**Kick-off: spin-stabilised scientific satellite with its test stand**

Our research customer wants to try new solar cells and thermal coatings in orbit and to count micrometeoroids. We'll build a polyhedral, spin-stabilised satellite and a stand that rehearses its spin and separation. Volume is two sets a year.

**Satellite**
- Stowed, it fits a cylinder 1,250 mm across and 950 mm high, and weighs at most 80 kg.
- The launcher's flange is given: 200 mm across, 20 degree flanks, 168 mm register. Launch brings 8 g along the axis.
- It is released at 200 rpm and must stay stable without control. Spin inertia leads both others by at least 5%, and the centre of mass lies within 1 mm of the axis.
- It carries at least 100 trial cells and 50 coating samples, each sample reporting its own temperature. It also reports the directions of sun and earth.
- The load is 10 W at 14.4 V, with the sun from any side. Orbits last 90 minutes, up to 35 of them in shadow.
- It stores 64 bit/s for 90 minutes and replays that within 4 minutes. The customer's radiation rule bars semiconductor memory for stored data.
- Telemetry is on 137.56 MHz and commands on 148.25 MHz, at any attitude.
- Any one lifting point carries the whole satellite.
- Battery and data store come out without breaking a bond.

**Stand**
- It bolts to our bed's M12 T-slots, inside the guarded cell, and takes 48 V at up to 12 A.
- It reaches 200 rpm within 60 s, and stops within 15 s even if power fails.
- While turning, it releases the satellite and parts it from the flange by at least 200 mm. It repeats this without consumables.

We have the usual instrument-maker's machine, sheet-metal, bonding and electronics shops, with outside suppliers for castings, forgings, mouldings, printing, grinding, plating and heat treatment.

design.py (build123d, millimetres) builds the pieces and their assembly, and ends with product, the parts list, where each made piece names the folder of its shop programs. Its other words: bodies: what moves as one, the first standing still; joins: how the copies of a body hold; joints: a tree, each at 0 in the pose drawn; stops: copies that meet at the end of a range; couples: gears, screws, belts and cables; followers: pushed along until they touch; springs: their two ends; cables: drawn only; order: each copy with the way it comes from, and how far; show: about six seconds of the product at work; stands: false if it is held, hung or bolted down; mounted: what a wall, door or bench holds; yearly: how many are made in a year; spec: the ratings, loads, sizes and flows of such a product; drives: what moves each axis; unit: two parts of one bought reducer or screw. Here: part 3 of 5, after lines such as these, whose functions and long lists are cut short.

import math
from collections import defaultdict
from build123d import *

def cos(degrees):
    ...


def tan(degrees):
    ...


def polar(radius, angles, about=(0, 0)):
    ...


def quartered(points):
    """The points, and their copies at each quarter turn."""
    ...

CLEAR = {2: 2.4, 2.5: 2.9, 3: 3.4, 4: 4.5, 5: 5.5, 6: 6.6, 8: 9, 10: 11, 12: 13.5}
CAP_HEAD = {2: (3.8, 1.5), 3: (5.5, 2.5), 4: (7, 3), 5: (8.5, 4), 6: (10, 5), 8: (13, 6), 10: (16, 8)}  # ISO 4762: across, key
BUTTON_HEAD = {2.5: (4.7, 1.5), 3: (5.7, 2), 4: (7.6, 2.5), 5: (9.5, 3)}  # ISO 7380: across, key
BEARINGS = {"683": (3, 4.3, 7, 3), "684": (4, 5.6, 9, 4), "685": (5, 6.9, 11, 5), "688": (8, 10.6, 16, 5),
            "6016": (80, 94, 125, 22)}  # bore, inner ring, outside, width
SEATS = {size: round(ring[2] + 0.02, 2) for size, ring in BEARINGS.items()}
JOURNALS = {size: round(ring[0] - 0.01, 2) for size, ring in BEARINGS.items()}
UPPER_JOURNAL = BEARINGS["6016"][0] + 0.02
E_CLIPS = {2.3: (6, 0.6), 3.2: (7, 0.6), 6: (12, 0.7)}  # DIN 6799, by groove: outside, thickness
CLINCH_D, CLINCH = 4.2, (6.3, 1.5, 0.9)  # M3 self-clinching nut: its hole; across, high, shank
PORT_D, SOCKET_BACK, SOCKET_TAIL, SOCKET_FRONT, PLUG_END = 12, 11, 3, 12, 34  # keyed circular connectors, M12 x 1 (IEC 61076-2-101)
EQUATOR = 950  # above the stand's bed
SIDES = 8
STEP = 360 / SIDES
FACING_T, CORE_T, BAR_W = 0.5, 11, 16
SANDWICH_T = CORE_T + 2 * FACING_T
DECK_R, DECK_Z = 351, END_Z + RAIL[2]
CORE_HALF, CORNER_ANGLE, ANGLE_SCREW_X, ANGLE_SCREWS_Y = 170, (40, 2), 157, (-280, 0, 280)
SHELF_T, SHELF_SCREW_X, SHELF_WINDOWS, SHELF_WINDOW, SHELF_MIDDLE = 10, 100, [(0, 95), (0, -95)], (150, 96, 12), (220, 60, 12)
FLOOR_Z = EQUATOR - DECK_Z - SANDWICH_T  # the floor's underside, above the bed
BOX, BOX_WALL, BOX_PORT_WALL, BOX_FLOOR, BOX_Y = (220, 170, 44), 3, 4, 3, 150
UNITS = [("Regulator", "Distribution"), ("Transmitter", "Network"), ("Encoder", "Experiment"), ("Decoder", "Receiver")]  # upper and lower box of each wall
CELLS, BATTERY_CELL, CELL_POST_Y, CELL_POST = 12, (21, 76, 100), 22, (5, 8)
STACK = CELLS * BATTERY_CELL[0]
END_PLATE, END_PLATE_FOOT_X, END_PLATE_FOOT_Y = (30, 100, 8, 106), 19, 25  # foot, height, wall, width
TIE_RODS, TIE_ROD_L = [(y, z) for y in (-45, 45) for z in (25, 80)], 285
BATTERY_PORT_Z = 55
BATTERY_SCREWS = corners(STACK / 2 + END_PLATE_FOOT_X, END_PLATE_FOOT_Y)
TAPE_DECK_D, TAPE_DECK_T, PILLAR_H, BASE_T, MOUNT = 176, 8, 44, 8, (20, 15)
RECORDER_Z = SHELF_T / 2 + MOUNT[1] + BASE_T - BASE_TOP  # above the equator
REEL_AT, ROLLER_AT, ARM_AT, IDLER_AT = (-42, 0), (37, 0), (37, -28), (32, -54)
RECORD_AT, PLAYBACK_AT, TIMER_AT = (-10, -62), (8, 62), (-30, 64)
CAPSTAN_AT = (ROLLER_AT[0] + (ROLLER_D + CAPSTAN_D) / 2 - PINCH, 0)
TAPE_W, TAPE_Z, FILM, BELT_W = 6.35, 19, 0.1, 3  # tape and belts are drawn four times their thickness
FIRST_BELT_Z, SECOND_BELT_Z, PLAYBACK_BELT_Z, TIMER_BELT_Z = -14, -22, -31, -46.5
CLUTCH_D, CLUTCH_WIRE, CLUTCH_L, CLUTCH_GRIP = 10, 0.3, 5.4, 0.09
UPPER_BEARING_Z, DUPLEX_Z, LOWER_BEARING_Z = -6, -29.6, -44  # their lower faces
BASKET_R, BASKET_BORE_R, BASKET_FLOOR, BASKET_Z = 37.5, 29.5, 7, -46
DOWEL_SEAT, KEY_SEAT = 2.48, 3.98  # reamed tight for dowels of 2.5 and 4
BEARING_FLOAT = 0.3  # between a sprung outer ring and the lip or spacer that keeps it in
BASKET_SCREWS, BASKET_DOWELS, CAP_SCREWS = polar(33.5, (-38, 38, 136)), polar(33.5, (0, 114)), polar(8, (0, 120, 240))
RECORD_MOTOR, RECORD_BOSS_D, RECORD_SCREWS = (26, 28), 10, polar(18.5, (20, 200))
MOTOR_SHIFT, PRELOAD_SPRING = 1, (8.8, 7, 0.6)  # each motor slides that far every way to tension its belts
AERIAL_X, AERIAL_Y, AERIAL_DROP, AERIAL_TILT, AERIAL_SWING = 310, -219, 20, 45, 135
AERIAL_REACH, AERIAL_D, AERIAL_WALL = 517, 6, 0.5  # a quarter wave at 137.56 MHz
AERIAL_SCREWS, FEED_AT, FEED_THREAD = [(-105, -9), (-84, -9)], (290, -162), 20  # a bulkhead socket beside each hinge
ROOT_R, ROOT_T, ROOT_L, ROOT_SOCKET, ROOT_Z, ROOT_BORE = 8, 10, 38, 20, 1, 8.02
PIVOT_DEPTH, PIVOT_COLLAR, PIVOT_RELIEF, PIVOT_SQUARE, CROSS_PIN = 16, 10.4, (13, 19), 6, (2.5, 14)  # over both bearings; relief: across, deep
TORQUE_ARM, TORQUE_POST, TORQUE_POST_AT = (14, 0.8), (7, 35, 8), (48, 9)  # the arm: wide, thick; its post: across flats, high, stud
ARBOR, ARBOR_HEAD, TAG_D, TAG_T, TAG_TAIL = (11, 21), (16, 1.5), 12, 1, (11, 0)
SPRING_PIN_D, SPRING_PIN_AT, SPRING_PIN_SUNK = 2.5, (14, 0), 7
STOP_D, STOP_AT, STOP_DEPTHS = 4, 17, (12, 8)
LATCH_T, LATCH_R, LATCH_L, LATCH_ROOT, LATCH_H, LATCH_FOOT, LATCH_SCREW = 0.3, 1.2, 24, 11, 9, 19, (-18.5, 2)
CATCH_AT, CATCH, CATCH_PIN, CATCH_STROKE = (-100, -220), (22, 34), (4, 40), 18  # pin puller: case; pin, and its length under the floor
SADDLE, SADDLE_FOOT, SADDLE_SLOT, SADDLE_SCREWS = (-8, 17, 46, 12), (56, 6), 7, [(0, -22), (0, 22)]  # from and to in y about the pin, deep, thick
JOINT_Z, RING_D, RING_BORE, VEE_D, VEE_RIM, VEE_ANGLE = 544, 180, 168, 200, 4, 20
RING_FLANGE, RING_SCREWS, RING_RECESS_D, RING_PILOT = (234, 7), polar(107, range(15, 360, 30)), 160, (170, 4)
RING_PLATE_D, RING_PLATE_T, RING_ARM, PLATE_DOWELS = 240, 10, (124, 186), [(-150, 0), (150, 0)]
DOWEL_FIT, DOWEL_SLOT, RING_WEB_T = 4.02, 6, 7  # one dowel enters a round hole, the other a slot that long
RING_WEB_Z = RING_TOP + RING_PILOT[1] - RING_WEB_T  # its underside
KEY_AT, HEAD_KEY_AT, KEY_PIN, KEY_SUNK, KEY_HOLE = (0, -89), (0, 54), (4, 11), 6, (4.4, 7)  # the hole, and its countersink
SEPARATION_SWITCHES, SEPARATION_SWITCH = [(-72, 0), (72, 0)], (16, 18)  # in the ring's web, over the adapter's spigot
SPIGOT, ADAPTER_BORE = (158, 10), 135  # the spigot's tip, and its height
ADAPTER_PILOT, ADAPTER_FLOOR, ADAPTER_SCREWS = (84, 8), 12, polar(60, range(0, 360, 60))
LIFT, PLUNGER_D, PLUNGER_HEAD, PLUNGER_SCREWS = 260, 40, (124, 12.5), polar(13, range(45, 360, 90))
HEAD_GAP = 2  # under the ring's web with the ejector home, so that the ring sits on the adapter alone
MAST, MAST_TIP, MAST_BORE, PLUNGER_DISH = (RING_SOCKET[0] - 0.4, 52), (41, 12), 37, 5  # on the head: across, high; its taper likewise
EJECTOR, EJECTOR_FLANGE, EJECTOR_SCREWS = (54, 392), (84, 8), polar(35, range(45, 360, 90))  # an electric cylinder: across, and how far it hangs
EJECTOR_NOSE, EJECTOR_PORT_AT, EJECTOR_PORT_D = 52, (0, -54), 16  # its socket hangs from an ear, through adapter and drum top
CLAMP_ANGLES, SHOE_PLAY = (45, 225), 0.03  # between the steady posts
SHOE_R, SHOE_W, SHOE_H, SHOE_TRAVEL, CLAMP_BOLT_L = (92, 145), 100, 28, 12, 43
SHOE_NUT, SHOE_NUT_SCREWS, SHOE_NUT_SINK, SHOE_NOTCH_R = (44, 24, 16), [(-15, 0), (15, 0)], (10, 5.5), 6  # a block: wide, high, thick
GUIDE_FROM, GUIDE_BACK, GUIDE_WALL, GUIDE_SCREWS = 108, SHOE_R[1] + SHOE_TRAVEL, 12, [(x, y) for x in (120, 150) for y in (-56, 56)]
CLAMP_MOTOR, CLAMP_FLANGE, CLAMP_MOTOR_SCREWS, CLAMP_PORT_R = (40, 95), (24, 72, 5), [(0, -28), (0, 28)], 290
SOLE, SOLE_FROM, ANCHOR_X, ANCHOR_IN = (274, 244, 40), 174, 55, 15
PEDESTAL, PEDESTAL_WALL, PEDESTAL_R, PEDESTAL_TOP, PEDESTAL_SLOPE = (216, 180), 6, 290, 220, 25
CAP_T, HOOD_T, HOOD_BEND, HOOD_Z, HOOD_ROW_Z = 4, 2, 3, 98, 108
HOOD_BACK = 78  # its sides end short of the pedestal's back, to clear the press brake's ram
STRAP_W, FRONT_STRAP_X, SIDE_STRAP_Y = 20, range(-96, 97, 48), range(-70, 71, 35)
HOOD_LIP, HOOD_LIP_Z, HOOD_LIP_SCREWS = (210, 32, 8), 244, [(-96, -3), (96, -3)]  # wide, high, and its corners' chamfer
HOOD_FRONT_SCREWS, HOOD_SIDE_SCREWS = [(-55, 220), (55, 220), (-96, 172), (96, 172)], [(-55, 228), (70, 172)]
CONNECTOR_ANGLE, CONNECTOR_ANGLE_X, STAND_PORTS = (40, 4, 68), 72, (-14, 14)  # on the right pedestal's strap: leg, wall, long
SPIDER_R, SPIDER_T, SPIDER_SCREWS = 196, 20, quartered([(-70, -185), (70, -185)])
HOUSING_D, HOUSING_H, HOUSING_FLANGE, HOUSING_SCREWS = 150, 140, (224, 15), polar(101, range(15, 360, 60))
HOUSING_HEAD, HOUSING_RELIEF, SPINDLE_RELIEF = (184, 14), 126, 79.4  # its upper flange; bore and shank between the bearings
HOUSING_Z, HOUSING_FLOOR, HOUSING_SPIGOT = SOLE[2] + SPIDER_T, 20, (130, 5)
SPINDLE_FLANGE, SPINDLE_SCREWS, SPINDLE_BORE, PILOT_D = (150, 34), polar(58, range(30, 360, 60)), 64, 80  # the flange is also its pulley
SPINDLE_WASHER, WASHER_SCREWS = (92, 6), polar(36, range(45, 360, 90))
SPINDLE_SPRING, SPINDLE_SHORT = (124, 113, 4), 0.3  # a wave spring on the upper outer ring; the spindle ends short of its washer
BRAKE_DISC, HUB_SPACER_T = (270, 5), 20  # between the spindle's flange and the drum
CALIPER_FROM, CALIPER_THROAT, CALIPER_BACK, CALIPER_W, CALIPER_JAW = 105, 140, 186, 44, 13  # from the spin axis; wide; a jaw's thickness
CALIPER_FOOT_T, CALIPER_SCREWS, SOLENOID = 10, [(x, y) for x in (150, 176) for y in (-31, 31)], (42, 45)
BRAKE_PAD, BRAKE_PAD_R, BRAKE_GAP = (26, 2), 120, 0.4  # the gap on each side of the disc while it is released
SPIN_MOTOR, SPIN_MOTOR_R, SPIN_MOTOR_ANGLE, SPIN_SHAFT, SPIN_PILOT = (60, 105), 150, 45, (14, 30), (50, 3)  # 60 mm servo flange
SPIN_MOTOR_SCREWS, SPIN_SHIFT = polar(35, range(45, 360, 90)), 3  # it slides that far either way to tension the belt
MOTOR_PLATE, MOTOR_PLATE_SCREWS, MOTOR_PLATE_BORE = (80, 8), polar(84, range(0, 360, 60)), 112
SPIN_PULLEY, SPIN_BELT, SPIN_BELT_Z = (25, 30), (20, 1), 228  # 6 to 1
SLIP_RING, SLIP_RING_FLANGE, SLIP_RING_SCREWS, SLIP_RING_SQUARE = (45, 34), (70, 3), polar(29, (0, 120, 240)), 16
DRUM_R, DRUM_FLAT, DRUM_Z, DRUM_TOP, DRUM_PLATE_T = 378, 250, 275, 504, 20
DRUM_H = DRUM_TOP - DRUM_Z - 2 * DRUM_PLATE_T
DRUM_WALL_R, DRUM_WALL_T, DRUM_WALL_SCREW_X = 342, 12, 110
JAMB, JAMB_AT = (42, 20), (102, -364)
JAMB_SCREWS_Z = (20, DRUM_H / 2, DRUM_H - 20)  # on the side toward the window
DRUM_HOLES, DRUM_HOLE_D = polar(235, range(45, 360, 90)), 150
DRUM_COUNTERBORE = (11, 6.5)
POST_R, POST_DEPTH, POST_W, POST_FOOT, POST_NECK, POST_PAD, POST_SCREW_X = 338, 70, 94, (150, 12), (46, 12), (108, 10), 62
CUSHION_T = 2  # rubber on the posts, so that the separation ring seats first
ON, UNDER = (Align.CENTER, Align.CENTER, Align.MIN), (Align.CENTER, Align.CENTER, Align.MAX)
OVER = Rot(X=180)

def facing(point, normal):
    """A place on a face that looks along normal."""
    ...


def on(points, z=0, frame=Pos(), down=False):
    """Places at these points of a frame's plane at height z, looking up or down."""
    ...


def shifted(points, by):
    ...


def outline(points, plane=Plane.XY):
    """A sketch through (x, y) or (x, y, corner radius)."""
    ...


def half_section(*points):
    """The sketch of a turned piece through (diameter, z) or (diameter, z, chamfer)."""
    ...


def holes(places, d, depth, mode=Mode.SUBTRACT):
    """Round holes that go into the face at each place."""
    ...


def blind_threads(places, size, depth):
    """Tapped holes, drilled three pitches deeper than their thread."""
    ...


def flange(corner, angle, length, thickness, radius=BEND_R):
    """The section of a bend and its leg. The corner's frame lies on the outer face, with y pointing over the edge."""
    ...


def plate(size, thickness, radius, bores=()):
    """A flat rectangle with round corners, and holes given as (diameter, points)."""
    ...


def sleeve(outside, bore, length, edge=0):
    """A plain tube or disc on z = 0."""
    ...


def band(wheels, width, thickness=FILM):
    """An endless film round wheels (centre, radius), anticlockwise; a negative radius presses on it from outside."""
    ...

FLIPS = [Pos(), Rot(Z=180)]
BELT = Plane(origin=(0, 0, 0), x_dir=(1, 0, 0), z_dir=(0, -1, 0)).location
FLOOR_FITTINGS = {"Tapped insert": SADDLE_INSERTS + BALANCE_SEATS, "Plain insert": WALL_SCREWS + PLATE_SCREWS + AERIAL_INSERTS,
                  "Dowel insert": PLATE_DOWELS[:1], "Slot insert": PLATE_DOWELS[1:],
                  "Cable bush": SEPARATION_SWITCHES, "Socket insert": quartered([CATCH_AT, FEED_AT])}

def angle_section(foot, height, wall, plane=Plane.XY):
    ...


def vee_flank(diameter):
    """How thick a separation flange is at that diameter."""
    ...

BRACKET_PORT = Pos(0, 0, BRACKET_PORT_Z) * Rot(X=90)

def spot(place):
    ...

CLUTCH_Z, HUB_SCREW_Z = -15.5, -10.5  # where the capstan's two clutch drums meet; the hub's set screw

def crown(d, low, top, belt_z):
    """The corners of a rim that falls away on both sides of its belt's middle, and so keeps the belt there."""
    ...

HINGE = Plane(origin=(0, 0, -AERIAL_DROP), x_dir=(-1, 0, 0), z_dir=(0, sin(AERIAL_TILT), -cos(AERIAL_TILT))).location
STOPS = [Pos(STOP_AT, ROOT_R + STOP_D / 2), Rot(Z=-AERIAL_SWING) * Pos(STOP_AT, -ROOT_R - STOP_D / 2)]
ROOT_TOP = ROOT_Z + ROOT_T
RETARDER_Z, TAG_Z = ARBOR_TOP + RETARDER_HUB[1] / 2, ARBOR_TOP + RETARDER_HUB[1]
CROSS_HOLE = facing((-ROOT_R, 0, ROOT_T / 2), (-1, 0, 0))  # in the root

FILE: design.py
def make_aerial_rod():
    return sleeve(AERIAL_D, AERIAL_D - 2 * AERIAL_WALL, AERIAL_REACH - ROOT_L + ROOT_SOCKET)


def make_aerial_latch():
    """A foot on the wedge, keyed by a stop pin, and a straight blade on edge whose tip presses on the root's hub."""
    back = ROOT_R + LATCH_T
    corner = Pos(LATCH_ROOT / 2 - LATCH_L, back, 0) * Rot(Y=180)
    with BuildPart() as latch:
        extrude(flange(corner, 90, LATCH_H, LATCH_T, LATCH_R), amount=LATCH_ROOT / 2, both=True)
        with Locations((-LATCH_L, back - LATCH_FOOT, 0)):
            Box(LATCH_ROOT, LATCH_FOOT - 2, LATCH_T, align=Align.MIN)
        with Locations((-LATCH_L, ROOT_R, 3)):
            Box(LATCH_L, LATCH_T, LATCH_H - 3, align=Align.MIN)
        holes(on([LATCH_SCREW], LATCH_T), CLEAR[2], LATCH_T)
        holes([STOPS[1] * Pos(0, 0, LATCH_T)], STOP_D + 0.2, LATCH_T)
    return latch.part


# ---- Stand. A pedestal's pieces have their origin on the bed under its middle, with -y outward.
SOLE_Y = PEDESTAL_R - SOLE_FROM - SOLE[1] / 2
ANCHORS = [Pos(x, SOLE_Y - SOLE[1] / 2 + ANCHOR_IN) for x in (-ANCHOR_X, ANCHOR_X)]
ANCHORS += [Pos(side * (SOLE[0] / 2 - ANCHOR_IN), y) * Rot(Z=90 * side) for side in (-1, 1) for y in (-ANCHOR_X, ANCHOR_X)]
PEDESTAL_ROOF = Pos(0, 0, PEDESTAL_TOP) * Rot(X=-PEDESTAL_SLOPE)
DRUM_SCREWS = quartered([JAMB_AT, (-JAMB_AT[0], JAMB_AT[1])] + [spot(Rot(Z=45) * Pos(side * DRUM_WALL_SCREW_X, -DRUM_WALL_R)) for side in (-1, 1)])
POST_SCREWS = [(-POST_SCREW_X, 0), (POST_SCREW_X, 0)]
DRUM_WALL_HALF = DRUM_WALL_R - (JAMB_AT[0] + JAMB[0] / 2) / cos(45)
JAMB_SCREWS = [facing((JAMB[0] / 2, 0, z), (1, 0, 0)) for z in JAMB_SCREWS_Z]
SHOE_Z = JOINT_Z - DRUM_TOP  # above the drum
PLUNGER_TOP = SHOE_Z + RING_WEB_Z - HEAD_GAP
EJECTOR_TOP, ROD_TOP = ADAPTER_FLOOR + EJECTOR_FLANGE[1], PLUNGER_TOP - PLUNGER_HEAD[1]
CLAMPS = [Rot(Z=angle) for angle in CLAMP_ANGLES]
CLAMP_FACE = Pos(GUIDE_BACK + GUIDE_WALL, 0, SHOE_Z) * Rot(Y=90)
SPIN_MOTOR_AT = Rot(Z=SPIN_MOTOR_ANGLE) * Pos(SPIN_MOTOR_R, 0, HOUSING_Z + HOUSING_H)
SLIP_RING_Z = HOUSING_Z - HOUSING_SPIGOT[1] - 0.5
BRAKE_Z, UPPER_SEAT_Z = DRUM_Z - HUB_SPACER_T - BRAKE_DISC[1], HOUSING_H - SPINDLE_SPRING[2] - BEARINGS["6016"][3]

LOWER_SEAT_TOP = HOUSING_FLOOR + BEARINGS["6016"][3]
CALIPER = Rot(Z=SPIN_MOTOR_ANGLE + 180) * Pos(0, 0, HOUSING_Z + HOUSING_H + MOTOR_PLATE[1])
CALIPER_MID = BRAKE_Z + BRAKE_DISC[1] / 2 - CALIPER.position.Z  # the disc's middle, above the caliper's foot
SOLENOID_SEAT = facing((CALIPER_BACK, 0, CALIPER_MID - 10), (1, 0, 0))
SHOE_NUT_SEAT = Plane(origin=(SHOE_R[1] - SHOE_NUT[2], 0, 0), x_dir=(0, 1, 0), z_dir=(1, 0, 0)).location  # on the shoe
HOOD_FRONT = Pos(0, -PEDESTAL[1] / 2) * BELT  # faces of the pedestal's tube, with y up
HOOD_SIDES = [Pos(side * PEDESTAL[0] / 2, 0) * Rot(Z=90 * side) * BELT for side in (-1, 1)]


def hood_screws(out):
    """The places of the screws that hold only the hood, that far outside the pedestal's tube."""
    return on(HOOD_FRONT_SCREWS, out, HOOD_FRONT) + [face * Pos(side * y, z, out) for side, face in zip((-1, 1), HOOD_SIDES) for y, z in HOOD_SIDE_SCREWS]


def strap_screws(out):
    """And of those that also hold its straps and its lip."""
    places = on([(x, HOOD_ROW_Z) for x in FRONT_STRAP_X] + shifted(HOOD_LIP_SCREWS, (0, HOOD_LIP_Z)), out, HOOD_FRONT)
    return places + [place for face in HOOD_SIDES for place in on([(y, HOOD_ROW_Z) for y in SIDE_STRAP_Y], out, face)]


def make_sole_plate():
    with BuildPart() as sole:
        with BuildSketch():
            with Locations((0, SOLE_Y)):
                RectangleRounded(*SOLE[:2], 2)
            with Locations(*[anchor * Pos(0, -ANCHOR_IN) for anchor in ANCHORS]):
                SlotCenterToCenter(2 * ANCHOR_IN, 14, rotation=90, mode=Mode.SUBTRACT)
            RectangleRounded(PEDESTAL[0] - 50, PEDESTAL[1] - 50, 20, mode=Mode.SUBTRACT)
        extrude(amount=SOLE[2])
        blind_threads(on([(x, PEDESTAL_R + y) for x, y in SPIDER_SCREWS if y < -abs(x)], SOLE[2]), 8, 18)
    return sole.part


def make_pedestal():
    with BuildPart() as tube:
        with BuildSketch(Plane.XY.offset(SOLE[2])):
            RectangleRounded(*PEDESTAL, PEDESTAL_WALL + 2)
            RectangleRounded(PEDESTAL[0] - 2 * PEDESTAL_WALL, PEDESTAL[1] - 2 * PEDESTAL_WALL, 2, mode=Mode.SUBTRACT)
        extrude(amount=DRUM_Z)
        split(bisect_by=Plane(PEDESTAL_ROOF), keep=Keep.BOTTOM)
        holes(hood_screws(0) + strap_screws(0), 5, PEDESTAL_WALL)
    return tube.part


def make_pedestal_cap():
    return plate((PEDESTAL[0] - 4, PEDESTAL[1] / cos(PEDESTAL_SLOPE) - 4), CAP_T, 6)


def make_pedestal_hood():
    half_x, half_y = PEDESTAL[0] / 2 + HOOD_T, PEDESTAL[1] / 2 + HOOD_T
    front_top = PEDESTAL_TOP + (half_y - HOOD_BEND - HOOD_T) * tan(PEDESTAL_SLOPE)
    right = [(half_x, -half_y, HOOD_BEND + HOOD_T), (half_x, HOOD_BACK), (half_x - HOOD_T, HOOD_BACK), (half_x - HOOD_T, HOOD_T - half_y, HOOD_BEND)]
    with BuildPart() as hood:
        extrude(outline(right + [(-x, y, *r) for x, y, *r in reversed(right)], Plane.XY.offset(HOOD_Z)), amount=front_top - HOOD_Z)
        split(bisect_by=Plane(PEDESTAL_ROOF), keep=Keep.BOTTOM)
        holes(hood_screws(HOOD_T) + strap_screws(HOOD_T), CLEAR[5], HOOD_T)
    return hood.part


def make_front_strap():
    return plate((HOOD_LIP[0], STRAP_W), HOOD_T, 1, [(CLEAR[5], [(x, 0) for x in FRONT_STRAP_X])])


def make_side_strap():
    return plate((2 * HOOD_BACK, STRAP_W), HOOD_T, 1, [(CLEAR[5], [(y, 0) for y in SIDE_STRAP_Y])])


def make_hood_lip():
    with BuildPart() as lip:
        with BuildSketch() as sketch:
            Rectangle(*HOOD_LIP[:2])
            chamfer(sketch.vertices().group_by(Axis.Y)[-1], HOOD_LIP[2])
        extrude(amount=HOOD_T)
        holes(on(HOOD_LIP_SCREWS, HOOD_T), CLEAR[5], HOOD_T)
    return lip.part


STAND_SOCKETS = [facing((x, 0, CONNECTOR_ANGLE[0] / 2 + 2), (0, 1, 0)) for x in STAND_PORTS]
ANGLE_STRAP_SCREWS = [(x - CONNECTOR_ANGLE_X, HOOD_ROW_Z - HOOD_Z - CONNECTOR_ANGLE[0]) for x in FRONT_STRAP_X[-2:]]


def make_connector_angle():
    """It hangs on two screws of a strap, and carries the sockets for the test cabinet's leads. The origin is on its upper edge."""
    leg, wall, length = CONNECTOR_ANGLE
    with BuildPart() as angle:
        extrude(angle_section(leg, leg, wall, Plane.YZ.rotated((90, 0, 0))), amount=length / 2, both=True)
        holes(on(ANGLE_STRAP_SCREWS, wall), CLEAR[5], wall)
        holes(STAND_SOCKETS, PORT_D, wall)
    return angle.part


def octagon(reach, flat):
    return outline([p for k in range(4) for p in (spot(Rot(Z=90 * k) * Pos(side * flat / 2, -reach)) for side in (-1, 1))])


def make_spider():
    """It ties the four soles and carries the spindle's housing."""
    with BuildPart() as spider:
        extrude(octagon(SPIDER_R, 180), amount=SPIDER_T)
        holes(on(SPIDER_SCREWS, SPIDER_T), CLEAR[8], SPIDER_T)
        holes(on(HOUSING_SCREWS, SPIDER_T), 8, SPIDER_T)
        holes([Pos(0, 0, SPIDER_T)], HOUSING_SPIGOT[0] + 0.2, HOUSING_Z - SLIP_RING_Z)
        holes([Pos(0, 0, SPIDER_T)], SLIP_RING[0] + 0.5, SPIDER_T)
        holes(on(SLIP_RING_SCREWS, SPIDER_T), 4, SPIDER_T)
    return spider.part


def relief(lower, d, upper=None):
    """The corners of a relief between the spindle's two bearings, with a lead-in to each one's fit."""
    return [(lower, LOWER_SEAT_TOP + 3), (d, LOWER_SEAT_TOP + 5), (d, UPPER_SEAT_Z - 5), (upper or lower, UPPER_SEAT_Z - 3)]


def make_spindle_housing():
    """Its floor carries the lower outer ring; the upper one floats under the wave spring."""
    seat, (rim, rim_t), (head, head_t), (spigot, depth) = SEATS["6016"], HOUSING_FLANGE, HOUSING_HEAD, HOUSING_SPIGOT
    with BuildPart() as housing:
        revolve(half_section((MOTOR_PLATE_BORE, -depth), (spigot, -depth, 1), (spigot, 0), (rim, 0, 0.5), (rim, rim_t, 0.5), (HOUSING_D, rim_t),
                             (HOUSING_D, HOUSING_H - head_t), (head, HOUSING_H - head_t), (head, HOUSING_H, 1), (seat, HOUSING_H, 1),
                             *relief(seat, HOUSING_RELIEF)[::-1], (seat, HOUSING_FLOOR), (MOTOR_PLATE_BORE, HOUSING_FLOOR)), Axis.Z)
        holes(on(HOUSING_SCREWS, rim_t), CLEAR[8], rim_t)
        holes([Rot(Z=SPIN_MOTOR_ANGLE) * place for place in on(MOTOR_PLATE_SCREWS, HOUSING_H)], 6, head_t)
    return housing.part


def make_inner_spacer():
    """Between the two inner rings."""
    return sleeve(SPINDLE_WASHER[0], BEARINGS["6016"][0] + 0.2, UPPER_SEAT_Z - LOWER_SEAT_TOP, 0.5)


def make_bearing_spacer():
    """It keeps the outer rings in their seats. It is shorter than the inner spacer, so the spring's load goes through the balls."""
    return sleeve(BEARINGS["6016"][2] - 0.2, MOTOR_PLATE_BORE + 3, UPPER_SEAT_Z - LOWER_SEAT_TOP - BEARING_FLOAT, 0.5)


def make_spindle():
    """z = 0 is the foot of its housing. The ejector's cylinder and the table's leads hang in its bore."""
    journal, collar, (rim, rim_t), foot = JOURNALS["6016"], SPINDLE_WASHER[0], SPINDLE_FLANGE, HOUSING_FLOOR + SPINDLE_SHORT
    shoulder, top, tip = HOUSING_H - SPINDLE_SPRING[2], BRAKE_Z - HOUSING_Z, DRUM_Z - HOUSING_Z + 8
    with BuildPart() as spindle:
        revolve(half_section((SPINDLE_BORE, foot), (journal, foot, 1), *relief(journal, SPINDLE_RELIEF, UPPER_JOURNAL), (UPPER_JOURNAL, shoulder),
                             (collar, shoulder), (collar, top - rim_t), *crown(rim, top - rim_t, top, SPIN_BELT_Z - HOUSING_Z), (PILOT_D - 0.1, top),
                             (PILOT_D - 0.1, tip, 1), (SPINDLE_BORE, tip, 1)), Axis.Z)
        blind_threads(on(SPINDLE_SCREWS, top), 8, 18)
        blind_threads(on(WASHER_SCREWS, foot, down=True), 4, 8)
    return spindle.part


def make_spindle_washer():
    """It clamps both inner rings and their spacer against the spindle's shoulder, and its square takes the slip ring along."""
    d, thickness = SPINDLE_WASHER
    with BuildPart() as washer:
        with BuildSketch():
            Circle(d / 2)
            RectangleRounded(SLIP_RING_SQUARE + 0.6, SLIP_RING_SQUARE + 0.6, 1, mode=Mode.SUBTRACT)
        extrude(amount=thickness)
        holes(on(WASHER_SCREWS, thickness), CLEAR[4], thickness)
    return washer.part


def make_motor_plate():
    """It closes the housing over the wave spring. The spin motor hangs in the slots of one arm, and the brake's caliper stands on the other."""
    (width, thickness), hub = MOTOR_PLATE, HOUSING_HEAD[0] / 2 + 1
    with BuildPart() as arm:
        with BuildSketch() as sketch:
            Circle(hub)
            RectangleRounded(2 * (SPIN_MOTOR_R + 40), width, 6)
            fillet([v for v in sketch.vertices() if abs(v.X) < hub and abs(abs(v.Y) - width / 2) < 0.01], 10)
            Circle(MOTOR_PLATE_BORE / 2, mode=Mode.SUBTRACT)
            for d, points in ((SPIN_PILOT[0] + 0.4, [(0, 0)]), (CLEAR[5], SPIN_MOTOR_SCREWS)):
                with Locations(*shifted(points, (SPIN_MOTOR_R, 0))):
                    SlotCenterToCenter(2 * SPIN_SHIFT, d, mode=Mode.SUBTRACT)
        extrude(amount=thickness)
        holes(on(MOTOR_PLATE_SCREWS, thickness), CLEAR[6], thickness)
        holes(on(CALIPER_SCREWS, thickness, FLIPS[1]), 6, thickness)
    return arm.part


def make_brake_disc():
    """Table and satellite hold 3.2 kJ at 200 rpm; a stop warms it by less than 4 K."""
    return hub_ring(*BRAKE_DISC)


def make_hub_spacer():
    """It leaves room for the caliper's upper jaw under the drum."""
    return hub_ring(SPINDLE_FLANGE[0], HUB_SPACER_T)


def hub_ring(d, thickness):
    """A ring on the spindle's pilot, which the drum's screws pass."""
    with BuildPart() as ring:
        add(sleeve(d, PILOT_D + 0.2, thickness))
        holes(on(SPINDLE_SCREWS, thickness), CLEAR[8], thickness)
    return ring.part


def make_brake_caliper():
    """As its solenoid holds it open; without current, its springs close the pads on the disc. x is the distance from the spin axis."""
    pad = BRAKE_DISC[1] / 2 + BRAKE_GAP
    inner, outer = pad + BRAKE_PAD[1], pad + BRAKE_PAD[1] + CALIPER_JAW
    jaws = [(CALIPER_FROM, outer, 3), (CALIPER_FROM, inner), (CALIPER_THROAT, inner), (CALIPER_THROAT, -inner), (CALIPER_FROM, -inner),
            (CALIPER_FROM, -outer, 3), (CALIPER_THROAT, -outer), (CALIPER_THROAT, -CALIPER_MID), (CALIPER_BACK, -CALIPER_MID), (CALIPER_BACK, outer, 3)]
    with BuildPart() as caliper:
        extrude(outline([(x, CALIPER_MID + z, *r) for x, z, *r in jaws], Plane.XZ), amount=CALIPER_W / 2, both=True)
        with Locations((CALIPER_THROAT, 0)):
            Box(CALIPER_BACK - CALIPER_THROAT, MOTOR_PLATE[0], CALIPER_FOOT_T, align=(Align.MIN, Align.CENTER, Align.MIN))
        holes([facing((BRAKE_PAD_R, 0, CALIPER_MID + side * pad), (0, 0, -side)) for side in (-1, 1)], *BRAKE_PAD, Mode.ADD)
        holes([SOLENOID_SEAT * OVER], *SOLENOID, Mode.ADD)
        holes(on(CALIPER_SCREWS, CALIPER_FOOT_T), CLEAR[6], CALIPER_FOOT_T)
    return caliper.part


def make_spin_stator():
    """z = 0 is its flange. Encoder and driver lie in its tail."""
    side, length = SPIN_MOTOR
    with BuildPart() as stator:
        with BuildSketch():
            RectangleRounded(side, side, 5)
        extrude(amount=-length)
        holes([Pos(0, 0, SPIN_PILOT[1])], *SPIN_PILOT, Mode.ADD)
        holes([Pos(0, 0, SPIN_PILOT[1])], SPIN_SHAFT[0] + 0.1, 20)
        holes([Pos(0, 0, -12)], 30.2, 60)
        holes(on(SPIN_MOTOR_SCREWS), 5, 10)
    return stator.part


def make_spin_rotor():
    """The shaft has a flat for the pulley's set screw."""
    d, top = SPIN_SHAFT
    with BuildPart() as rotor:
        revolve(half_section((0, -71.9), (30, -71.9), (30, -12.1), (d, -12.1), (d, top, 0.5), (0, top)), Axis.Z)
        with Locations((d / 2 - 1, 0, MOTOR_PLATE[1])):
            Box(1, d, top, align=(Align.MIN, Align.CENTER, Align.MIN), mode=Mode.SUBTRACT)
    return rotor.part


SPIN_SCREW_Z = MOTOR_PLATE[1] + 5.5


def make_spin_pulley():
    (d, length), low, bore = SPIN_PULLEY, MOTOR_PLATE[1] + 1, SPIN_SHAFT[0] + 0.02
    with BuildPart() as pulley:
        revolve(half_section((bore, low), *crown(d, low, low + length, SPIN_BELT_Z - HOUSING_Z - HOUSING_H), (bore, low + length)), Axis.Z)
        holes([facing((d / 2, 0, SPIN_SCREW_Z), (1, 0, 0))], 4, d / 2)
    return pulley.part


def make_spin_belt():
    return band([((0, 0), SPINDLE_FLANGE[0] / 2), (spot(SPIN_MOTOR_AT), SPIN_PULLEY[0] / 2)], *SPIN_BELT)


SLIP_RING_TOP = HOUSING_Z + HOUSING_FLOOR + 2 - SLIP_RING_Z


def make_slip_ring_stator():
    (d, length), (rim, rim_t) = SLIP_RING, SLIP_RING_FLANGE
    with BuildPart() as stator:
        revolve(half_section((0, -length), (d, -length, 1), (d, 0), (rim, 0), (rim, rim_t), (24.1, rim_t), (24.1, 4 - length), (0, 4 - length)), Axis.Z)
        holes(on(SLIP_RING_SCREWS, rim_t), CLEAR[4], rim_t)
    return stator.part


def make_slip_ring_rotor():
    with BuildPart() as rotor:
        with BuildSketch():
            RectangleRounded(SLIP_RING_SQUARE, SLIP_RING_SQUARE, 2)
        extrude(amount=SLIP_RING_TOP)
        chamfer(rotor.edges().group_by(Axis.Z)[-1], 1)
        revolve(half_section((0, 4.05 - SLIP_RING[1]), (24, 4.05 - SLIP_RING[1]), (24, 12), (0, 12)), Axis.Z)
    return rotor.part


def drum_plate(bores):
    with BuildPart() as part:
        extrude(octagon(DRUM_R, DRUM_FLAT), amount=DRUM_PLATE_T)
        for d, points in [(CLEAR[6], DRUM_SCREWS), *bores]:
            holes(on(points, DRUM_PLATE_T), d, DRUM_PLATE_T)
    return part.part


def make_drum_bottom():
    """The screw heads are sunk, so that nothing shears past the pedestals' caps."""
    with BuildPart() as bottom:
        add(drum_plate([(DRUM_HOLE_D, DRUM_HOLES), (PILOT_D, [(0, 0)]), (CLEAR[8], SPINDLE_SCREWS)]))
        holes(on(DRUM_SCREWS, down=True), *DRUM_COUNTERBORE)
    return bottom.part


def make_drum_top():
    guides = [spot(place) for clamp in CLAMPS for place in on(GUIDE_SCREWS, 0, clamp)]
    return drum_plate([(ADAPTER_PILOT[0] + 0.2, [(0, 0)]), (8, ADAPTER_SCREWS + quartered(shifted(POST_SCREWS, (0, -POST_R)))), (6, guides),
                       (PORT_D, polar(CLAMP_PORT_R, CLAMP_ANGLES)), (EJECTOR_PORT_D + 2, [EJECTOR_PORT_AT])])


def make_drum_wall():
    outer, inner, half = DRUM_WALL_HALF + DRUM_WALL_T / 2, DRUM_WALL_HALF - DRUM_WALL_T / 2, DRUM_WALL_T / 2
    screws = [(-DRUM_WALL_SCREW_X, 0), (DRUM_WALL_SCREW_X, 0)]
    with BuildPart() as wall:
        extrude(outline([(-outer, -half), (outer, -half), (inner, half), (-inner, half)]), amount=DRUM_H)
        blind_threads(on(screws, DRUM_H) + on(screws, down=True), 6, 17)
    return wall.part


def make_drum_jamb():
    with BuildPart() as jamb:
        Box(*JAMB, DRUM_H, align=ON)
        blind_threads([Pos(0, 0, DRUM_H), OVER], 6, 17)
        blind_threads(JAMB_SCREWS, 5, 12)
    return jamb.part


def make_steady_post():
    """Its pad steadies the rim of the satellite's floor. y is its height."""
    top = FLOOR_Z - DRUM_TOP - CUSHION_T
    pad, neck = top - POST_PAD[1], top - POST_PAD[1] - POST_NECK[1]
    half = [(POST_FOOT[0] / 2, 0), (POST_FOOT[0] / 2, POST_FOOT[1]), (POST_W / 2, POST_FOOT[1]), (POST_W / 2, neck), (POST_NECK[0] / 2, neck),
            (POST_NECK[0] / 2, pad), (POST_PAD[0] / 2, pad), (POST_PAD[0] / 2, top)]
    with BuildPart() as post:
        extrude(outline(half + [(-x, y) for x, y in reversed(half)]), amount=POST_DEPTH / 2, both=True)
        holes([facing((x, POST_FOOT[1], 0), (0, 1, 0)) for x, _ in POST_SCREWS], CLEAR[8], POST_FOOT[1])
        holes([facing((side * POST_W / 2, y, z), (side, 0, 0)) for side in (-1, 1) for y, z in ((28, 0), (46, -22))], 10, 15)  # for handling pins
        holes([Pos(0, 36, POST_DEPTH / 2)], 8, 15)
    return post.part


def make_post_cushion():
    return plate((POST_PAD[0], POST_DEPTH), CUSHION_T, 2)


def make_adapter():
    """The launcher's half of the separation joint. Its tapered spigot centres the ring before the key meets it, and presses both separation switches.
    z = 0 is the top of the drum."""
    (pilot, depth), (tip, height), spigot, bore = ADAPTER_PILOT, SPIGOT, RING_BORE - 0.15, EJECTOR[0] + 0.2
    with BuildPart() as adapter:
        revolve(half_section((bore, -depth), (pilot, -depth, 1), (pilot, 0), (RING_D, 0, 0.5), (RING_D, SHOE_Z - vee_flank(RING_D)),
                             (VEE_D, SHOE_Z - VEE_RIM), (VEE_D, SHOE_Z), (spigot, SHOE_Z), (spigot, SHOE_Z + 2), (tip, SHOE_Z + height),
                             (ADAPTER_BORE, SHOE_Z + height, 0.5), (ADAPTER_BORE, ADAPTER_FLOOR), (bore, ADAPTER_FLOOR, 1)), Axis.Z)
        holes(on(ADAPTER_SCREWS, ADAPTER_FLOOR), CLEAR[8], ADAPTER_FLOOR)
        holes(on(EJECTOR_SCREWS, ADAPTER_FLOOR), 6, ADAPTER_FLOOR + depth)
        holes(on([EJECTOR_PORT_AT], ADAPTER_FLOOR), EJECTOR_PORT_D + 2, ADAPTER_FLOOR)
        holes(on([KEY_AT], SHOE_Z), KEY_SEAT, KEY_SUNK)
    return adapter.part


def make_key_pin():
    """Its point finds the countersunk hole from 3 mm aside."""
    d, length = KEY_PIN
    with BuildPart() as pin:
        revolve(half_section((0, 0), (d, 0, 0.3), (d, length - 2.5), (1, length), (0, length)), Axis.Z)
    return pin.part


def make_ejector_case():
    (d, depth), (rim, rim_t), bore, (x, y) = EJECTOR, EJECTOR_FLANGE, PLUNGER_D + 0.1, EJECTOR_PORT_AT
    with BuildPart() as case:
        with BuildSketch(Plane.XY.offset(ADAPTER_FLOOR)):
            SlotCenterPoint((x / 2, y / 2), (x, y), EJECTOR_PORT_D + 4)
            Circle(d / 2, mode=Mode.SUBTRACT)
        extrude(amount=rim_t)
        revolve(half_section((0, -depth), (d, -depth, 1), (d, ADAPTER_FLOOR), (rim, ADAPTER_FLOOR), (rim, EJECTOR_TOP), (d, EJECTOR_TOP), (d, EJECTOR_NOSE, 1),
                             (bore, EJECTOR_NOSE), (bore, 0), (bore + 6, 0), (bore + 6, -LIFT - 20), (0, -LIFT - 20)), Axis.Z)
        holes(on([EJECTOR_PORT_AT], ADAPTER_FLOOR), EJECTOR_PORT_D, ADAPTER_FLOOR + DRUM_PLATE_T, Mode.ADD)
        holes(on([EJECTOR_PORT_AT], -DRUM_PLATE_T), PORT_D, SOCKET_FRONT - 2, Mode.ADD)
        holes(on(EJECTOR_SCREWS, EJECTOR_TOP), CLEAR[6], rim_t)
    return case.part


def make_plunger():
    """The cylinder's rod, which its case keeps from turning."""
    with BuildPart() as plunger:
        revolve(half_section((0, -LIFT - 20), (PLUNGER_D + 6, -LIFT - 20), (PLUNGER_D + 6, -LIFT), (PLUNGER_D, -LIFT), (PLUNGER_D, ROD_TOP, 0.5),
                             (11.95, ROD_TOP), (11.95, ROD_TOP + 4, 0.5), (0, ROD_TOP + 4)), Axis.Z)
        holes(on(PLUNGER_SCREWS, ROD_TOP), 6, 12)
    return plunger.part


def make_plunger_head():
    """It carries the lifted satellite by the ring's web. Its mast stands in the ring's socket, so the satellite can't tip off, only be hoisted straight up."""
    (d, thickness), (mast, height), (tip, taper) = PLUNGER_HEAD, MAST, MAST_TIP
    with BuildPart() as head:
        revolve(half_section((0, 4.5 - thickness), (12, 4.5 - thickness), (12, -thickness), (d, -thickness, 0.5), (d, 0, 0.5), (mast, 0), (mast, height),
                             (tip, height + taper), (MAST_BORE, height + taper), (MAST_BORE, -PLUNGER_DISH), (0, -PLUNGER_DISH)), Axis.Z)
        holes(on(PLUNGER_SCREWS, -PLUNGER_DISH), CLEAR[6], thickness)
        holes(on([HEAD_KEY_AT]), KEY_SEAT, KEY_SUNK)
    return head.part


def shoe_section():
    """Of the turned ring from which the shoes are cut. The screw's last 0.1 mm takes up the vee's play."""
    lip, rim, floor = 2 * SHOE_R[0], 2 * SHOE_R[1], VEE_D + 4
    lower = [(rim, -SHOE_H / 2, 0.5), (lip, -SHOE_H / 2), (lip, -vee_flank(lip) - SHOE_PLAY), (floor, -vee_flank(floor) - SHOE_PLAY)]
    return half_section(*lower, *[(d, -z, *c) for d, z, *c in reversed(lower)])


def make_clamp_shoe():
    """Its vee draws the two flanges together, and is coated with PTFE so that it lets go."""
    with BuildPart() as shoe:
        revolve(shoe_section(), Axis.Z)
        Box(SHOE_R[1] + 1, SHOE_W, SHOE_H, align=(Align.MIN, Align.CENTER, Align.CENTER), mode=Mode.INTERSECT)
        with BuildSketch():
            with Locations((SHOE_R[1], 0)):
                RectangleRounded(2 * SHOE_NUT[2], SHOE_NUT[0] + 2 * SHOE_NOTCH_R, SHOE_NOTCH_R)
        extrude(amount=SHOE_H, both=True, mode=Mode.SUBTRACT)
        holes([SHOE_NUT_SEAT], CLEAR[10], SHOE_TRAVEL + 5)
        blind_threads(on(SHOE_NUT_SCREWS, 0, SHOE_NUT_SEAT), 5, 11)
    return shoe.part


def make_shoe_nut():
    """It drives the shoe home by its face. Two screws take the bolt's torque, and draw the shoe back."""
    thickness = SHOE_NUT[2]
    with BuildPart() as nut:
        add(plate(SHOE_NUT, thickness, 0, [(10, [(0, 0)]), (CLEAR[5], SHOE_NUT_SCREWS)]))
        holes(on(SHOE_NUT_SCREWS, thickness), *SHOE_NUT_SINK)
    return nut.part


def make_clamp_motor():
    """A gearmotor with a thrust bearing; z = 0 is its flange."""
    d, length = CLAMP_MOTOR
    with BuildPart() as motor:
        add(plate(CLAMP_FLANGE, CLAMP_FLANGE[2], 4, [(CLEAR[6], CLAMP_MOTOR_SCREWS)]))
        revolve(half_section((0, 0), (d, 0), (d, length, 1), (0, length)), Axis.Z)
        revolve(half_section((0, 0), (10.1, 0), (10.1, 3.95), (20.1, 3.95), (20.1, 12.05), (0, 12.05)), Axis.Z, mode=Mode.SUBTRACT)
    return motor.part


def make_clamp_bolt():
    """The gearmotor's output, an M10 screw."""
    with BuildPart() as bolt:
        revolve(half_section((0, -CLAMP_BOLT_L), (10, -CLAMP_BOLT_L, 1), (10, 4), (20, 4), (20, 12), (0, 12)), Axis.Z)
    return bolt.part


def make_shoe_guide():
    bed, length, top = SHOE_Z - SHOE_H / 2 - 0.25, GUIDE_BACK + GUIDE_WALL - GUIDE_FROM, SHOE_Z + 12
    with BuildPart() as guide:
        with Locations((GUIDE_FROM, 0)):
            Box(length, SHOE_W + 2 * GUIDE_WALL, top, align=(Align.MIN, Align.CENTER, Align.MIN))
        with BuildSketch(Plane.XY.offset(bed)):
            with Locations((GUIDE_BACK - length, 0)):
                RectangleRounded(2 * length, SHOE_W + 0.3, 6)
        extrude(amount=top, mode=Mode.SUBTRACT)
        holes(on(GUIDE_SCREWS, top), CLEAR[6], top)
        holes([CLAMP_FACE], CLEAR[10], GUIDE_WALL)
        holes(on(CLAMP_MOTOR_SCREWS, 0, CLAMP_FACE), 6, GUIDE_WALL)
    return guide.part


# ---- Standard parts
def socket_screw(head, d, length, key, depth):
    with BuildPart() as screw:
        revolve(half_section((0, -length), (d, -length, 0.12 * d), (d, 0), *head, (0, head[-1][1])), Axis.Z)
        with BuildSketch(Plane.XY.offset(head[-1][1])):
            RegularPolygon(key / 2, 6, major_radius=False)
        extrude(amount=-depth, mode=Mode.SUBTRACT)
    return screw.part


def make_cap_screw(d, length):
    across, key = CAP_HEAD[d]
    return socket_screw([(across, 0), (across, 0.9 * d), (0.9 * across, d)], d, length, key, 0.55 * d)


def make_button_screw(d, length):
    across, key = BUTTON_HEAD[d]
    return socket_screw([(across, 0), (across, 0.08 * d), (0.9 * across, 0.22 * d), (1.25 * key, 0.55 * d)], d, length, key, 0.35 * d)


def make_set_screw(d, length):
    with BuildPart() as screw:
        revolve(half_section((0, -length), (d, -length, 0.12 * d), (d, 0), (0, 0)), Axis.Z)
    return screw.part


def make_hexagon(across, height, bore=0, shank=None):
    """A nut, or with a shank (diameter, length) a bolt."""
    with BuildPart() as part:
        with BuildSketch():
            RegularPolygon(across / 2, 6, major_radius=False)
        extrude(amount=height)
        if shank:
            holes([Pos()], *shank, Mode.ADD)
        else:
            holes([Pos(0, 0, height)], bore, height)
    return part.part


def make_anchor_bolt():
    with BuildPart() as bolt:
        add(make_hexagon(18, 12, shank=(12, SOLE[2])))
        Cylinder(12, 3, align=ON)
        Cylinder(6, 16, align=ON)
    return bolt.part


def make_clinch_nut():
    across, height, shank = CLINCH
    with BuildPart() as nut:
        revolve(half_section((3, -shank), (CLINCH_D, -shank), (CLINCH_D, 0), (across, 0), (across, height), (3, height)), Axis.Z)
    return nut.part


def make_e_clip(groove):
    outside, thickness = E_CLIPS[groove]
    with BuildPart() as clip:
        add(sleeve(outside, groove, thickness))
        Box(outside, 0.8 * groove, thickness, align=(Align.MIN, Align.CENTER, Align.MIN), mode=Mode.SUBTRACT)
    return clip.part


def make_inner_ring(size):
    bore, land, _, width = BEARINGS[size]
    return sleeve(land, bore, width)


def make_outer_ring(size):
    _, land, outside, width = BEARINGS[size]
    return sleeve(outside, land + 0.04, width, 0.2)


def make_coil(outside, wire, length):
    return sleeve(outside, outside - 2 * wire, length)


# ---- Where each copy sits, and the order in which it gets there
PLACES, BODIES, JOINS = defaultdict(list), defaultdict(list, stand=[]), []
CENTRE = Pos(0, 0, EQUATOR)
RECORDER = CENTRE * Pos(0, 0, RECORDER_Z)
TABLE = Pos(0, 0, DRUM_TOP)
AERIALS = [Pos(0, 0, FLOOR_Z) * Rot(Z=90 * k) * Pos(AERIAL_X, AERIAL_Y) for k in range(4)]
CATCHES = on(quartered([CATCH_AT]), FLOOR_Z + SANDWICH_T)
WALLS = [CENTRE * Rot(Z=90 * k) * Pos(0, -CORE_HALF) * BELT for k in range(4)]
UNIT_SEATS = {unit: wall * flip * Pos(0, BOX_Y, SANDWICH_T) for wall, pair in zip(WALLS, UNITS) for flip, unit in zip(FLIPS, pair)}
BATTERY = CENTRE * Pos(0, 0, -SHELF_T / 2) * OVER
BATTERY_BRACKET = BATTERY * Pos(STACK / 2 + END_PLATE[2], 0, BATTERY_PORT_Z) * Rot(Y=90) * Rot(Z=180)
BATTERY_THERMISTOR = BATTERY * Pos(BATTERY_CELL[0] / 2, BATTERY_CELL[1] / 2, BATTERY_CELL[2] / 2) * Rot(X=-90)
FUSE_POST = BATTERY * Pos((STACK - BATTERY_CELL[0]) / 2, -CELL_POST_Y, BATTERY_CELL[2])
SWITCH_SEATS, FEEDS = on(SEPARATION_SWITCHES, JOINT_Z + RING_WEB_Z + RING_WEB_T), on(quartered([FEED_AT]), FLOOR_Z + SANDWICH_T)
CATCH_PORT, SWITCH_PORTS = Pos(0, 0, CATCH[1] - 2), [seat * Pos(0, 0, SEPARATION_SWITCH[1] - 2) for seat in SWITCH_SEATS]
EJECTOR_PORT = TABLE * Pos(*EJECTOR_PORT_AT, 2 - DRUM_PLATE_T) * OVER
CLAMP_PORTS = on(polar(CLAMP_PORT_R, CLAMP_ANGLES), DRUM_TOP - DRUM_PLATE_T, down=True)
STAND_ANGLE = Rot(Z=90) * Pos(0, -PEDESTAL_R) * HOOD_FRONT * Pos(CONNECTOR_ANGLE_X, HOOD_Z + CONNECTOR_ANGLE[0], 2 * HOOD_T)
DECK_TOP = CENTRE * Pos(0, 0, DECK_Z + SANDWICH_T)
UP, DOWN, COAXIAL = (0, 0, 1), (0, 0, -1), ("Coaxial socket", "Coaxial plug")


def point(place, x=0, y=0, z=0):
    return [round(v, 3) for v in (place * Pos(x, y, z)).position]


def heading(place, way=UP):
    return [round(v, 6) for v in (place * Pos(*way)).position - place.position]


def put(piece, places, way=UP, travel=40, body="satellite", **words):
    """Sets a copy at each place, and gives the steps that bring them in from way, in their own frames."""
    steps = []
    for place in places:
        PLACES[piece].append(place)
        copy = f"{piece}-{len(PLACES[piece])}"
        BODIES[body].append(copy)
        steps.append({"put": [copy], **(words if {"in_place", "path"} & set(words) else {"from": heading(place, way), "travel": travel, **words})})
    return steps


def copies(steps):
    return [copy for step in steps for copy in step["put"]]


def together(steps):
    """Steps whose copies come the same way, as one."""
    ways = defaultdict(list)
    for step in steps:
        ways[tuple(step["from"])].append(step)
    return [{**alike[0], "put": copies(alike)} for alike in ways.values()]


def screws(head, d, length, places, body="satellite"):
    return together(put(f"{head} screw M{d}x{length}", places, travel=length + 1, body=body))


def join(some, others, how):
    JOINS.extend([a, b, how] for a in copies(some) for b in copies(others))


def joined(steps, to, how):
    join(steps, to, how)
    return steps


def group(name, steps, place=Pos(), way=UP, travel=100, **words):
    """Built aside, then brought in as one."""
    return [{"group": name, "steps": steps}, {"put": ["@" + name], "from": heading(place, way), "travel": travel, **words}]


def lead_sleeves(length, places, host):
    """They line the holes that leads pass, from each place inward to the host's back, on which their flanges lie."""
    return joined(together(put(f"Lead sleeve {length:g}", [place * OVER for place in places], travel=length + 1)), host, "glue")


def clinch_nuts(places, thickness, sheet):
    """They are pressed into the back of a sheet, behind each place on its face."""
    return joined(together(put("Clinch nut M3", [place * Pos(0, 0, -thickness) * OVER for place in places], travel=3)), sheet, "press")


def connector(place, socket="Socket", plug="Plug", body="satellite"):
    return put(socket, [place], travel=SOCKET_BACK + 1, body=body) + put(plug, [place], travel=9, body=body)


def bracket_connector(place, host):
    bracket = put("Socket bracket", [place])
    return joined(bracket, host, "glue") + connector(place * BRACKET_PORT)

def bearing(size, place, way, outer_body, inner_body, travel=15):
    """Gives the step, and the outer and the inner ring."""
    outer = put(f"Outer ring {size}", [place], way, travel, outer_body)
    inner = put(f"Inner ring {size}", [place], way, travel, inner_body)
    return together(outer + inner), outer, inner


def sandwich(name, frame, bar, bar_places, fittings):
    core = frame * Pos(0, 0, FACING_T)
    under = put(f"{name} facing", [frame])
    inside = put(f"{name} honeycomb", [core]) + put(bar, [frame * place for place in bar_places])
    for fitting, points in fittings.items():
        inside += together(put(fitting, on(points, 0, core)))
    over = put(f"{name} facing", [core * Pos(0, 0, CORE_T)])
    join(inside, under + over, "glue")
    return under + inside + over


def octagon_panel(name, frame, fittings):
    return sandwich(name, frame, "Deck bar", [Rot(Z=STEP * k) * Pos(0, -DECK_R, SANDWICH_T / 2) for k in range(SIDES)], fittings)


def aerial_pivot(k, mount):
    """The pivot with its two bearings, which are then bonded into the mount."""
    hinge, body, width = AERIALS[k] * HINGE, f"aerial {k + 1}", BEARINGS["688"][3]
    steps = put("Aerial pivot", [hinge], body=body)
    for z in (-width, -PIVOT_DEPTH):
        step, outer, _ = bearing("688", hinge * Pos(0, 0, z), DOWN, "satellite", body, 20)
        join(outer, mount, "glue")
        steps += step + (put("Pivot spacer", [hinge * Pos(0, 0, width - PIVOT_DEPTH)], DOWN, 20, body) if z == -width else [])
    return group(f"pivot {k + 1}", steps + e_clip(6, hinge * Pos(0, 0, -PIVOT_DEPTH - 0.12 - E_CLIPS[6][1]), body), hinge, travel=40)


def aerial(k):
    """Built aside with its spring wound, and laid into its saddle along the slot."""
    seat, body = AERIALS[k], f"aerial {k + 1}"
    hinge, under = seat * HINGE, CATCHES[k] * Rot(Z=90 * k) * Pos(0, 0, -SANDWICH_T)
    mount = put("Aerial mount", [seat])
    steps = mount + aerial_pivot(k, mount)
    for piece, stop, depth in zip(("Dowel 4x45", "Dowel 4x16"), STOPS, STOP_DEPTHS):
        steps += joined(put(piece, [hinge * stop * Pos(0, 0, -depth)]), mount, "glue")
    steps += put("Aerial latch", [hinge]) + screws("Cap", 2, 5, on([LATCH_SCREW], LATCH_T, hinge))
    root = put("Aerial root", [hinge * Pos(0, 0, ROOT_Z)], body=body)
    rod = put("Aerial rod", [hinge * Pos(ROOT_L - ROOT_SOCKET, 0, ROOT_Z + ROOT_T / 2) * Rot(Y=90)], body=body)
    pin = put("Dowel 2.5x10", on([SPRING_PIN_AT], ROOT_TOP - SPRING_PIN_SUNK, hinge), body=body)
    steps += group(f"rod {k + 1}", root + joined(rod, root, "solder") + joined(pin, root, "press"), hinge, travel=50)
    cross = hinge * Pos(0, 0, ROOT_Z) * CROSS_HOLE * Pos(0, 0, -ROOT_R - CROSS_PIN[1] / 2)
    steps += joined(put("Dowel 2.5x14", [cross], travel=2 * ROOT_R, body=body), root, "press")
    steps += put("Aerial spring", [hinge]) + put("Spring arbor", [hinge * Pos(0, 0, ROOT_TOP)], body=body)
    steps += put("Torque post", on([TORQUE_POST_AT], 0, hinge), travel=TORQUE_POST[2] + 1)
    middle = hinge * Pos(0, 0, RETARDER_Z)
    steps += together(put("Retarder case", [middle], travel=15) + put("Retarder shaft", [middle], travel=15, body=body))
    steps += put("Feed tag", [hinge * Pos(0, 0, TAG_Z)], body=body) + screws("Cap", 3, 8, [hinge * Pos(0, 0, TAG_Z + TAG_T)], body)
    steps += screws("Button", 4, 10, on([TORQUE_POST_AT], TORQUE_POST[1] + TORQUE_ARM[1], hinge))
    saddle = put("Aerial saddle", [under * Plane.YZ.location], (0, -1, 0)) + screws("Cap", 4, 16, on(SADDLE_SCREWS, -SADDLE_FOOT[1], under, down=True))
    # The feed socket's nut bites on the floor's outer facing, which is the aerial's earth.
    feed = put("Feed socket", [FEEDS[k]]) + put("Nut M12x1", [FEEDS[k] * Pos(0, 0, -SANDWICH_T) * OVER]) + put("Coaxial plug", [FEEDS[k]], travel=9)
    steps = feed + saddle + group(f"mount {k + 1}", steps, hinge, (0, -1, 0), 60) + screws("Cap", 4, 25, on(AERIAL_SCREWS, SANDWICH_T, seat))
    steps += together(put("Catch case", [CATCHES[k]], travel=55) + put("Catch pin", [CATCHES[k]], travel=55, body=f"catch {k + 1}"))
    return steps + put("Plug", [CATCHES[k] * CATCH_PORT], travel=9)


def floor():
    under, joint = Pos(0, 0, FLOOR_Z - RING_PLATE_T), Pos(0, 0, JOINT_Z)
    steps = octagon_panel("Floor", Pos(0, 0, FLOOR_Z), FLOOR_FITTINGS)
    cross = put("Ring plate", [under])
    mount = cross + joined(put("Dowel 4x20", on(PLATE_DOWELS, 0, under)), cross, "press") + put("Separation ring", [joint], DOWN, 70)
    mount += screws("Cap", 6, 16, on(RING_SCREWS, -RING_FLANGE[1], under, down=True)) + together(put("Separation switch", SWITCH_SEATS))
    return steps + group("ring", mount, way=DOWN) + together(put("Plug", SWITCH_PORTS, travel=9))


def battery():
    """Its cells are built in discharged, and first charged through the charging plug."""
    stack = [BATTERY * Pos((n + 0.5) * BATTERY_CELL[0] - STACK / 2, 0) for n in range(CELLS)]
    ends = [BATTERY * flip * Pos(STACK / 2, 0) for flip in FLIPS]
    cells = put("Battery cell", stack, (1, 0, 0))
    plates = put("Battery end", ends, (1, 0, 0))
    row = plates[1:] + cells + plates[:1]
    for a, b in zip(row, row[1:]):
        join([a], [b], "glue")  # each case is wrapped in polyimide tape, which is not drawn
    steps = row + together(put("Tie rod", [BATTERY * Pos(TIE_ROD_L / 2, y, z) * Rot(Y=90) for y, z in TIE_RODS], travel=TIE_ROD_L))
    steps += together(put("Nut M5", [end * Pos(END_PLATE[2], y, z) * Rot(Y=90) for end in ends for y, z in TIE_RODS], travel=10))
    for n, cell in enumerate(stack[:-1]):
        link = put("Cell link", [cell * Pos(BATTERY_CELL[0] / 2, CELL_POST_Y * (-1) ** n, BATTERY_CELL[2] + 3)])
        steps += joined(link, cells[n:n + 2], "solder")
    fuse = put("Post fuse", [FUSE_POST])
    steps += joined(joined(fuse, cells[-1:], "solder"), plates[:1], "glue")
    *socket, plug = bracket_connector(BATTERY_BRACKET, plates[:1])
    steps += socket + joined(put("Thermistor", [BATTERY_THERMISTOR]), cells[CELLS // 2:CELLS // 2 + 1], "glue")
    return group("battery", steps, BATTERY) + screws("Cap", 4, 16, on(BATTERY_SCREWS, END_PLATE[2], BATTERY)) + [plug]


def at(xy, z=0):
    """A place in the recorder."""
    return RECORDER * Pos(*xy, z)


def set_screw(xy, z, shaft, body):
    return screws("Set", 2, 3, [at(xy, z) * Pos(shaft / 2 + 3, 0) * Rot(Y=90)], body)


def belt(piece, z):
    return put(piece, [at((0, 0), z - BELT_W / 2)], in_place="wound")


def duplex(size, place, way, housing, outer_body, inner_body):
    """Two bearings face to face, bonded into their housing."""
    steps = []
    for n in (0, 1)[::way[2]]:
        step, outer, _ = bearing(size, place * Pos(0, 0, n * BEARINGS[size][3]), way, outer_body, inner_body)
        join(outer, housing, "glue")
        steps += step
    return steps


def motor_screws(xy, lugs):
    return together(put("Washer M3", on(lugs, 2, at(xy)))) + screws("Cap", 3, 8, on(lugs, 2.5, at(xy)))


def from_under_deck(d, length, points, seat):
    return screws("Cap", d, length, on(points, -TAPE_DECK_T, seat, down=True))


def e_clip(groove, place, body):
    return put(f"E-clip {groove}", [place], (-1, 0, 0), E_CLIPS[groove][0], body)


def capstan_unit(deck):
    axis = at(CAPSTAN_AT)
    steps, outer, _ = bearing("684", at(CAPSTAN_AT, UPPER_BEARING_Z), DOWN, "satellite", "capstan")
    join(outer, deck, "glue")
    shaft = put("Capstan", [axis], body="capstan")
    wheel = joined(put("Flywheel", [axis], DOWN, body="capstan"), shaft, "glue")
    pulley = put("Slow pulley", [axis], body="slow pulley")
    pair = duplex("685", at(CAPSTAN_AT, DUPLEX_Z), DOWN, pulley, "slow pulley", "capstan")
    hub = put("Clutch hub", [axis], body="capstan")
    spring = joined(put("Clutch spring", [at(CAPSTAN_AT, CLUTCH_Z - CLUTCH_L / 2)], DOWN, body="capstan"), hub, "press")
    rotor = shaft + wheel + group("slow pulley", pulley + pair) + group("clutch", hub + spring) + set_screw(CAPSTAN_AT, HUB_SCREW_Z, 5, "capstan")
    steps += group("capstan", rotor, axis, DOWN) + belt("Second belt", SECOND_BELT_Z) + belt("Playback belt", PLAYBACK_BELT_Z)
    basket = put("Capstan basket", [axis])
    dowels = joined(put("Dowel 2.5x10", on(BASKET_DOWELS, -TAPE_DECK_T - 6, axis)), basket, "press")
    steps += group("basket", basket + dowels, axis, DOWN) + screws("Cap", 3, 16, on(BASKET_SCREWS, 0, axis))
    steps += bearing("684", at(CAPSTAN_AT, LOWER_BEARING_Z), DOWN, "satellite", "capstan")[0]
    steps += put("Preload spring", [at(CAPSTAN_AT, LOWER_BEARING_Z - PRELOAD_SPRING[2])], DOWN)
    return steps + put("Preload cap", [axis], DOWN) + screws("Cap", 2, 6, on(CAP_SCREWS, BASKET_Z - 2, axis, down=True))


def record_drive(deck):
    motor = together(put("Record stator", [at(RECORD_AT)]) + (rotor := put("Record rotor", [at(RECORD_AT)], body="record rotor")))
    steps = motor + motor_screws(RECORD_AT, RECORD_SCREWS)
    steps += joined(put("Record pulley", [at(RECORD_AT)], DOWN, body="record rotor"), rotor, "glue")
    steps += duplex("683", at(IDLER_AT, -6), UP, deck, "satellite", "idler") + put("Idler", [at(IDLER_AT)], DOWN, body="idler")
    return steps + e_clip(2.3, at(IDLER_AT, 0.12), "idler") + belt("First belt", FIRST_BELT_Z)
